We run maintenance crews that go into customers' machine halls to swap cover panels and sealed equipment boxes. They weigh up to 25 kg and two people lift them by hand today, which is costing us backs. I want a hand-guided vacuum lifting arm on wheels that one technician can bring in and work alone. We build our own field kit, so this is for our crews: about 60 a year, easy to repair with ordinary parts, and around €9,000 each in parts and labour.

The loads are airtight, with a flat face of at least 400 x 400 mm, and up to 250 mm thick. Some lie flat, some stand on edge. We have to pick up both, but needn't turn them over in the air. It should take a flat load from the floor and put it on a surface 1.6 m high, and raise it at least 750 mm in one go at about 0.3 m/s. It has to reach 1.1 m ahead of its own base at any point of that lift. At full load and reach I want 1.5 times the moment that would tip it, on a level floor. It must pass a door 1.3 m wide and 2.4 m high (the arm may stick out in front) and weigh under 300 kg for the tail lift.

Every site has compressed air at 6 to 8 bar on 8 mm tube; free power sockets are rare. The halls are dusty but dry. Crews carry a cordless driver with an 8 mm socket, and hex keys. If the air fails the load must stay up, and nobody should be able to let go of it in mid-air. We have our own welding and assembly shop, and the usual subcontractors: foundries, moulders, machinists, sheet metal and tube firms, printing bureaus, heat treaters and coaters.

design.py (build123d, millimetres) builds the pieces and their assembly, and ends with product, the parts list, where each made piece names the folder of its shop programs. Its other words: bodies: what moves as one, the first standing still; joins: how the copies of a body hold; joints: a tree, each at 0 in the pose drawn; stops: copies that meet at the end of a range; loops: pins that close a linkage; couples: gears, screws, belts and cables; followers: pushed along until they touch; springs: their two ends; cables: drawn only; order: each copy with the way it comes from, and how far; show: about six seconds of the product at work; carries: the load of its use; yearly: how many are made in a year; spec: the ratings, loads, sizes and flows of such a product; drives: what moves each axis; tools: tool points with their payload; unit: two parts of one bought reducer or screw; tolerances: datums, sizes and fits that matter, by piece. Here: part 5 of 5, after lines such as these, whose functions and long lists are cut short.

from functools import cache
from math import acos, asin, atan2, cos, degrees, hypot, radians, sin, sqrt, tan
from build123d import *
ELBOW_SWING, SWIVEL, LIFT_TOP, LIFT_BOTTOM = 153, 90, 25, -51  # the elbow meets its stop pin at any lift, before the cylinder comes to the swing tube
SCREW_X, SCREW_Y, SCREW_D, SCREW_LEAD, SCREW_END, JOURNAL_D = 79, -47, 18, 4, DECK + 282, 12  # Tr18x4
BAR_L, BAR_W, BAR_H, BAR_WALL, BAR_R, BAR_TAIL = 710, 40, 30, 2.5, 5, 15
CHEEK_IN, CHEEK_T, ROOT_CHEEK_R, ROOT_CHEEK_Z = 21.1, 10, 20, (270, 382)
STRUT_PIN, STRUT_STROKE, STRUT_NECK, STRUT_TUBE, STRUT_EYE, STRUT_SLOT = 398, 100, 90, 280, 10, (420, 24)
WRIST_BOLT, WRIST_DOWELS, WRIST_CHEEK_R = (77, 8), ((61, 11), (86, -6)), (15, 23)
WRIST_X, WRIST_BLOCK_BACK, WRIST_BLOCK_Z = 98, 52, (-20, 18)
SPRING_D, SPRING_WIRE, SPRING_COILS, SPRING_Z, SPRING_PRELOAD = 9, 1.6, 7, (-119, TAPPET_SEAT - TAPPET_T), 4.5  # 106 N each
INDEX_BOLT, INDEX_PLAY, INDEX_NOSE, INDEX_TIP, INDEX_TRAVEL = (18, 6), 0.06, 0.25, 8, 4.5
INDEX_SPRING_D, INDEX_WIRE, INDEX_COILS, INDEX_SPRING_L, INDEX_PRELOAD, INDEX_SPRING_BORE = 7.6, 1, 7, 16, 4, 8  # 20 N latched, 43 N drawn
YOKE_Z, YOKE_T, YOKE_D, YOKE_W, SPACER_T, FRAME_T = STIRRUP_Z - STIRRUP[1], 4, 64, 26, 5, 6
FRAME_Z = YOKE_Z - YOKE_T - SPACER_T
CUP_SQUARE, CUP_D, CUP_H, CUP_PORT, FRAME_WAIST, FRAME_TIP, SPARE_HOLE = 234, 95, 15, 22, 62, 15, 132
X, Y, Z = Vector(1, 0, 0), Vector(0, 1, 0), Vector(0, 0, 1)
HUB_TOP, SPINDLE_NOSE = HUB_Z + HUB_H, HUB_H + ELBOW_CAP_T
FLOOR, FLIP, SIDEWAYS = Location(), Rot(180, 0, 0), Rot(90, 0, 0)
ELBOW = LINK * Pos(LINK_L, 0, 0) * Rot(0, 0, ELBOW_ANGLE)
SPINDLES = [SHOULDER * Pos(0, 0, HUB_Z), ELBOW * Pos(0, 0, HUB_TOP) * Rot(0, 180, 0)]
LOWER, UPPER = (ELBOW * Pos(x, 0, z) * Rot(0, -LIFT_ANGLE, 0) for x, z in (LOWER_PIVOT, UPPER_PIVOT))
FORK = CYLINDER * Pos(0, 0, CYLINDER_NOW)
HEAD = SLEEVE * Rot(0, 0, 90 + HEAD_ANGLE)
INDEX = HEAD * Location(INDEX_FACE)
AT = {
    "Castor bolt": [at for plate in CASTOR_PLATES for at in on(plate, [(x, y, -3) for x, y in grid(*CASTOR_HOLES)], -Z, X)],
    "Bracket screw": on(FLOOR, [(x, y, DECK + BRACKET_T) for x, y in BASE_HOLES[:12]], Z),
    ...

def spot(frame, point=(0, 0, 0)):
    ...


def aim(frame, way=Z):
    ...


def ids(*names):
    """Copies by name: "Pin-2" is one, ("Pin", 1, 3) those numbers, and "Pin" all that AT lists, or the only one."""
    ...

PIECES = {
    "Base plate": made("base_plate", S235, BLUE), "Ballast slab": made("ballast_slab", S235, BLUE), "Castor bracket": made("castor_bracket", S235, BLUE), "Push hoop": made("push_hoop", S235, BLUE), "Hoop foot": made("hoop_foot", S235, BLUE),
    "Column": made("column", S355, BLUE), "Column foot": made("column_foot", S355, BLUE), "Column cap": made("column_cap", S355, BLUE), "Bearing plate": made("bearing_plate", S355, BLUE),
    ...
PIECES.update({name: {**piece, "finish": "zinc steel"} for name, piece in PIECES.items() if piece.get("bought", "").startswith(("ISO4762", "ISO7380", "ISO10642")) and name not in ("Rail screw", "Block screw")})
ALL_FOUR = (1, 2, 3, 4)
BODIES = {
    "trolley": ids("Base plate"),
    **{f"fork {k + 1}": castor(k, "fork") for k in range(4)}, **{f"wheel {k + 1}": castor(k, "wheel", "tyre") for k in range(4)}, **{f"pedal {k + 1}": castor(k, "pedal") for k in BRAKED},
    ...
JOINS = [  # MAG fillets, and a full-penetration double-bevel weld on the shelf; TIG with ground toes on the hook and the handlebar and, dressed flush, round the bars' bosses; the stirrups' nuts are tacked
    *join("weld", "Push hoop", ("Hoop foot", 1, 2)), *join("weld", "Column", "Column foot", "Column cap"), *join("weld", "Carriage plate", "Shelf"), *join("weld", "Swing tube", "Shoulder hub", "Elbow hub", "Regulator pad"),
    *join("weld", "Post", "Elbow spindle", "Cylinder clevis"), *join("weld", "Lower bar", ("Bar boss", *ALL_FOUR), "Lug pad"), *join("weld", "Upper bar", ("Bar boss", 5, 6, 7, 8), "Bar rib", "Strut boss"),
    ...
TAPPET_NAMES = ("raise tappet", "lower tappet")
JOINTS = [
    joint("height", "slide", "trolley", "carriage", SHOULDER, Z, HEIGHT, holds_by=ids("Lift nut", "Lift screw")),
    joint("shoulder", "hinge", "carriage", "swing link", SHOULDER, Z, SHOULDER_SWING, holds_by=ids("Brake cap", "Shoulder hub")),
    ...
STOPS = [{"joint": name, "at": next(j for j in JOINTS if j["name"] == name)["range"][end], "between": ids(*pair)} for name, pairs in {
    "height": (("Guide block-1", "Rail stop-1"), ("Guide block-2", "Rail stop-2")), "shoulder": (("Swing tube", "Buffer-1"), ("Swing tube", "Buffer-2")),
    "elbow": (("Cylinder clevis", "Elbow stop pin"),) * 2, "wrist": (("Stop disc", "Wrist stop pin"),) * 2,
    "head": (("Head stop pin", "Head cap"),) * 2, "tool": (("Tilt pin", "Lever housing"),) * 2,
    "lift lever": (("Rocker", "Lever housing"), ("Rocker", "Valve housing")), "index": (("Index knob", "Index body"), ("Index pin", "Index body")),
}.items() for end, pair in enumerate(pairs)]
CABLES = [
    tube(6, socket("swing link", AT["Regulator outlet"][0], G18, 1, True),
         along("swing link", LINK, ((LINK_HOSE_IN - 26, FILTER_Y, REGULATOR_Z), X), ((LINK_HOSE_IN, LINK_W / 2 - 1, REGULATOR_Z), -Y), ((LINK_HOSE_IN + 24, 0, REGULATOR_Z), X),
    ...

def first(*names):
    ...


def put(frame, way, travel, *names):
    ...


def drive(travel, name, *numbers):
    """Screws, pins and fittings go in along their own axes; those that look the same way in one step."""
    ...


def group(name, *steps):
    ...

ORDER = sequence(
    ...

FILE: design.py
    group("pod", first("Button pod"), put(FLOOR, -Z, 42, "Button valve", "Release button", "Grip button"), drive(35, "Button valve screw")), put(HEAD, X, 20, "@pod"), drive(22, "Pod screw"), drive(115, "Grip"),
    group("distributor", first("Distributor"), drive(6, "Distributor fitting")),
    group("vacuum valve", first("Valve bracket"), put(FLOOR, Z, 10, "Vacuum valve"), drive(27, "Vacuum valve screw"), drive(8, "Vacuum valve nut")),
    *(group(f"ejector {k}", first(f"Ejector-{k}"), drive(6, "Ejector inlet", k), drive(6, "Ejector silencer", k), drive(6, "Ejector elbow", k), drive(7, "Tube stopper") * (k == 1)) for k in ALL_FOUR),
    group("gripper", first("Cross frame"), *(put(FLOOR, Z, 10, f"@ejector {k}") + put(FLOOR, -Z, 10, f"Cup back-{k}", f"Cup lip-{k}") for k in ALL_FOUR), drive(27, "Ejector screw"), drive(18, "Cup screw"), drive(6, "Cup elbow"),
          put(FLOOR, Z, 20, "Yoke spacer"), put(FLOOR, Z, 20, "Yoke"), put(FLOOR, Z, 20, "@distributor"), drive(22, "Distributor screw"), drive(6, "Distributor elbow"), put(FLOOR, Z, 35, "@vacuum valve"),
          drive(60, "Yoke screw"), drive(12, "Yoke nut"), drive(6, "Vacuum valve elbow"), drive(6, "Pilot fitting")),
    put(FLOOR, -Z, 60, "@gripper"), drive(30, "Stirrup screw"),
    *([{"put": [tie], "in_place": "tied"}] for tie in ids("Cable tie")),
)

DOWEL_FIT = {"size": "H7", "position": 0.02}
TOLERANCES = {
    "Wrist block": {"features": [{"at": [x - WRIST_X, s * (CHEEK_IN - 5), z], **DOWEL_FIT} for x, z in WRIST_DOWELS for s in (-1, 1)]},
    **{f"Wrist cheek {side}": {"features": [{"at": [x, y, s * CHEEK_T / 2], **DOWEL_FIT} for x, y in WRIST_DOWELS]} for side, s in (("right", 1), ("left", -1))},
}

TOOL_POINT = spot(HEAD, (0, 0, FRAME_Z - FRAME_T - CUP_H))
product = {
    "name": "Mobile vacuum lifting manipulator arm",
    "yearly": 60,
    "pieces": PIECES,
    "bodies": BODIES,
    "joins": JOINS,
    "joints": JOINTS,
    "stops": STOPS,
    "loops": [{"between": ["upper bar", "wrist"], "at": spot(UPPER, (BAR_L, 0, 0)), "axis": aim(ELBOW, Y)},
              {"between": ["piston", "lower bar"], "at": spot(FORK), "axis": aim(ELBOW, Y)},
              {"between": ["strut rod", "upper bar"], "at": spot(UPPER, (STRUT_PIN, 0, 0)), "axis": aim(ELBOW, Y)}],
    # a screwdriver on the hexagon, its clutch at 2 N m, turns the screw and so moves the carriage; here the height leads
    "couples": [{"follows": "screw", "drive": "height", "ratio": -360 / SCREW_LEAD, "between": ids("Lift screw", "Lift nut"), "unit": True},
                {"follows": "drive shaft", "drive": "screw", "ratio": 1, "between": ids("Gearbox input", "Gearbox output"), "unit": True}],
    "followers": [{"joint": name, "between": [f"Valve plunger-{k}", "Rocker-1"], "toward": -1} for k, name in ((1, "lower plunger"), (2, "raise plunger"))]
    + [{"joint": name, "between": [tappet, "Rocker-1"], "toward": -1} for name, tappet in zip(TAPPET_NAMES, ids("Tappet"))]
    + [{"joint": "limit plunger", "between": ids("Limit plunger", "Cylinder body"), "toward": -1}],
    "springs": [{"copy": copy, "from": ["head", spot(at)], "to": [name, spot(at, (0, 0, SPRING_Z[1] - SPRING_Z[0]))]} for copy, at, name in zip(ids("Lever spring"), AT["Lever spring"], TAPPET_NAMES)]
    + [{"copy": "Index spring-1", "from": ["head", spot(INDEX, (0, 0, INDEX_SPRING_L - INDEX_TRAVEL))], "to": ["index", spot(INDEX, (0, 0, -INDEX_TRAVEL))]}],
    # The 63 bore pushes on a lever of 123 mm with the arm level. Rated is at the regulator's 7 bar, less 5 % for the seals, and peak at 8 bar. The gas spring adds 21 to 63 N m.
    # With that loss 25 kg take 4.8 bar at the bottom of the stroke, 5.5 level and 5.9 at the top.
    "drives": [{"joint": "lift", "by": ids("Cylinder body", "Cylinder rod"), "rated": 255, "peak": 292, "speed": 25}],
    "tools": [{"on": "Cross frame-1", "at": TOOL_POINT, "payload_kg": 25}],
    "carries": [{"on": ids(("Cup back", *ALL_FOUR)), "newtons": 245}],
    "cables": CABLES,
    "order": ORDER,
    "tolerances": TOLERANCES,
    "show": [{"move": {"lift": -35, "elbow": 15}, "seconds": 1}, {"move": {"grip button": 3}, "seconds": 0.2}, {"move": {"grip button": 0, "lift lever": 4.5, "lift": 30}, "seconds": 1.2},
             {"move": {"lift lever": 0, "shoulder": 55, "elbow": 110, "wrist": 60, "head": -50, "height": 300}, "seconds": 1.8}, {"move": {"lift lever": -4.5, "lift": -10}, "seconds": 0.8},
             {"move": {"release button": 3}, "seconds": 0.2}, {"move": {"release button": 0, "lift lever": 0, "lift": 5, "index": INDEX_TRAVEL}, "seconds": 0.4}, {"move": {"tool": -SWIVEL}, "seconds": 0.7},
             {"move": {"tool": 0, "shoulder": 0, "elbow": 0, "lift": 0, "wrist": 0, "head": 0, "height": 0}, "seconds": 1.3}, {"move": {"index": 0}, "seconds": 0.2}],
    "spec": {
        "grams": 276000,
        "flows": [{"of": "air", "bar": 8, "in": spot(SPINDLES[1], (0, 0, SPINDLE_NOSE - 1)), "out": spot(AT["Supply elbow"][0], (0, 0, 1)), "bore": 4},
                  {"of": "air", "bar": 8, "in": spot(AT["Supply elbow"][1], (0, 0, 1)), "out": spot(AT["Head elbow"][1], (0, 0, 1)), "bore": 2}],
    },
}
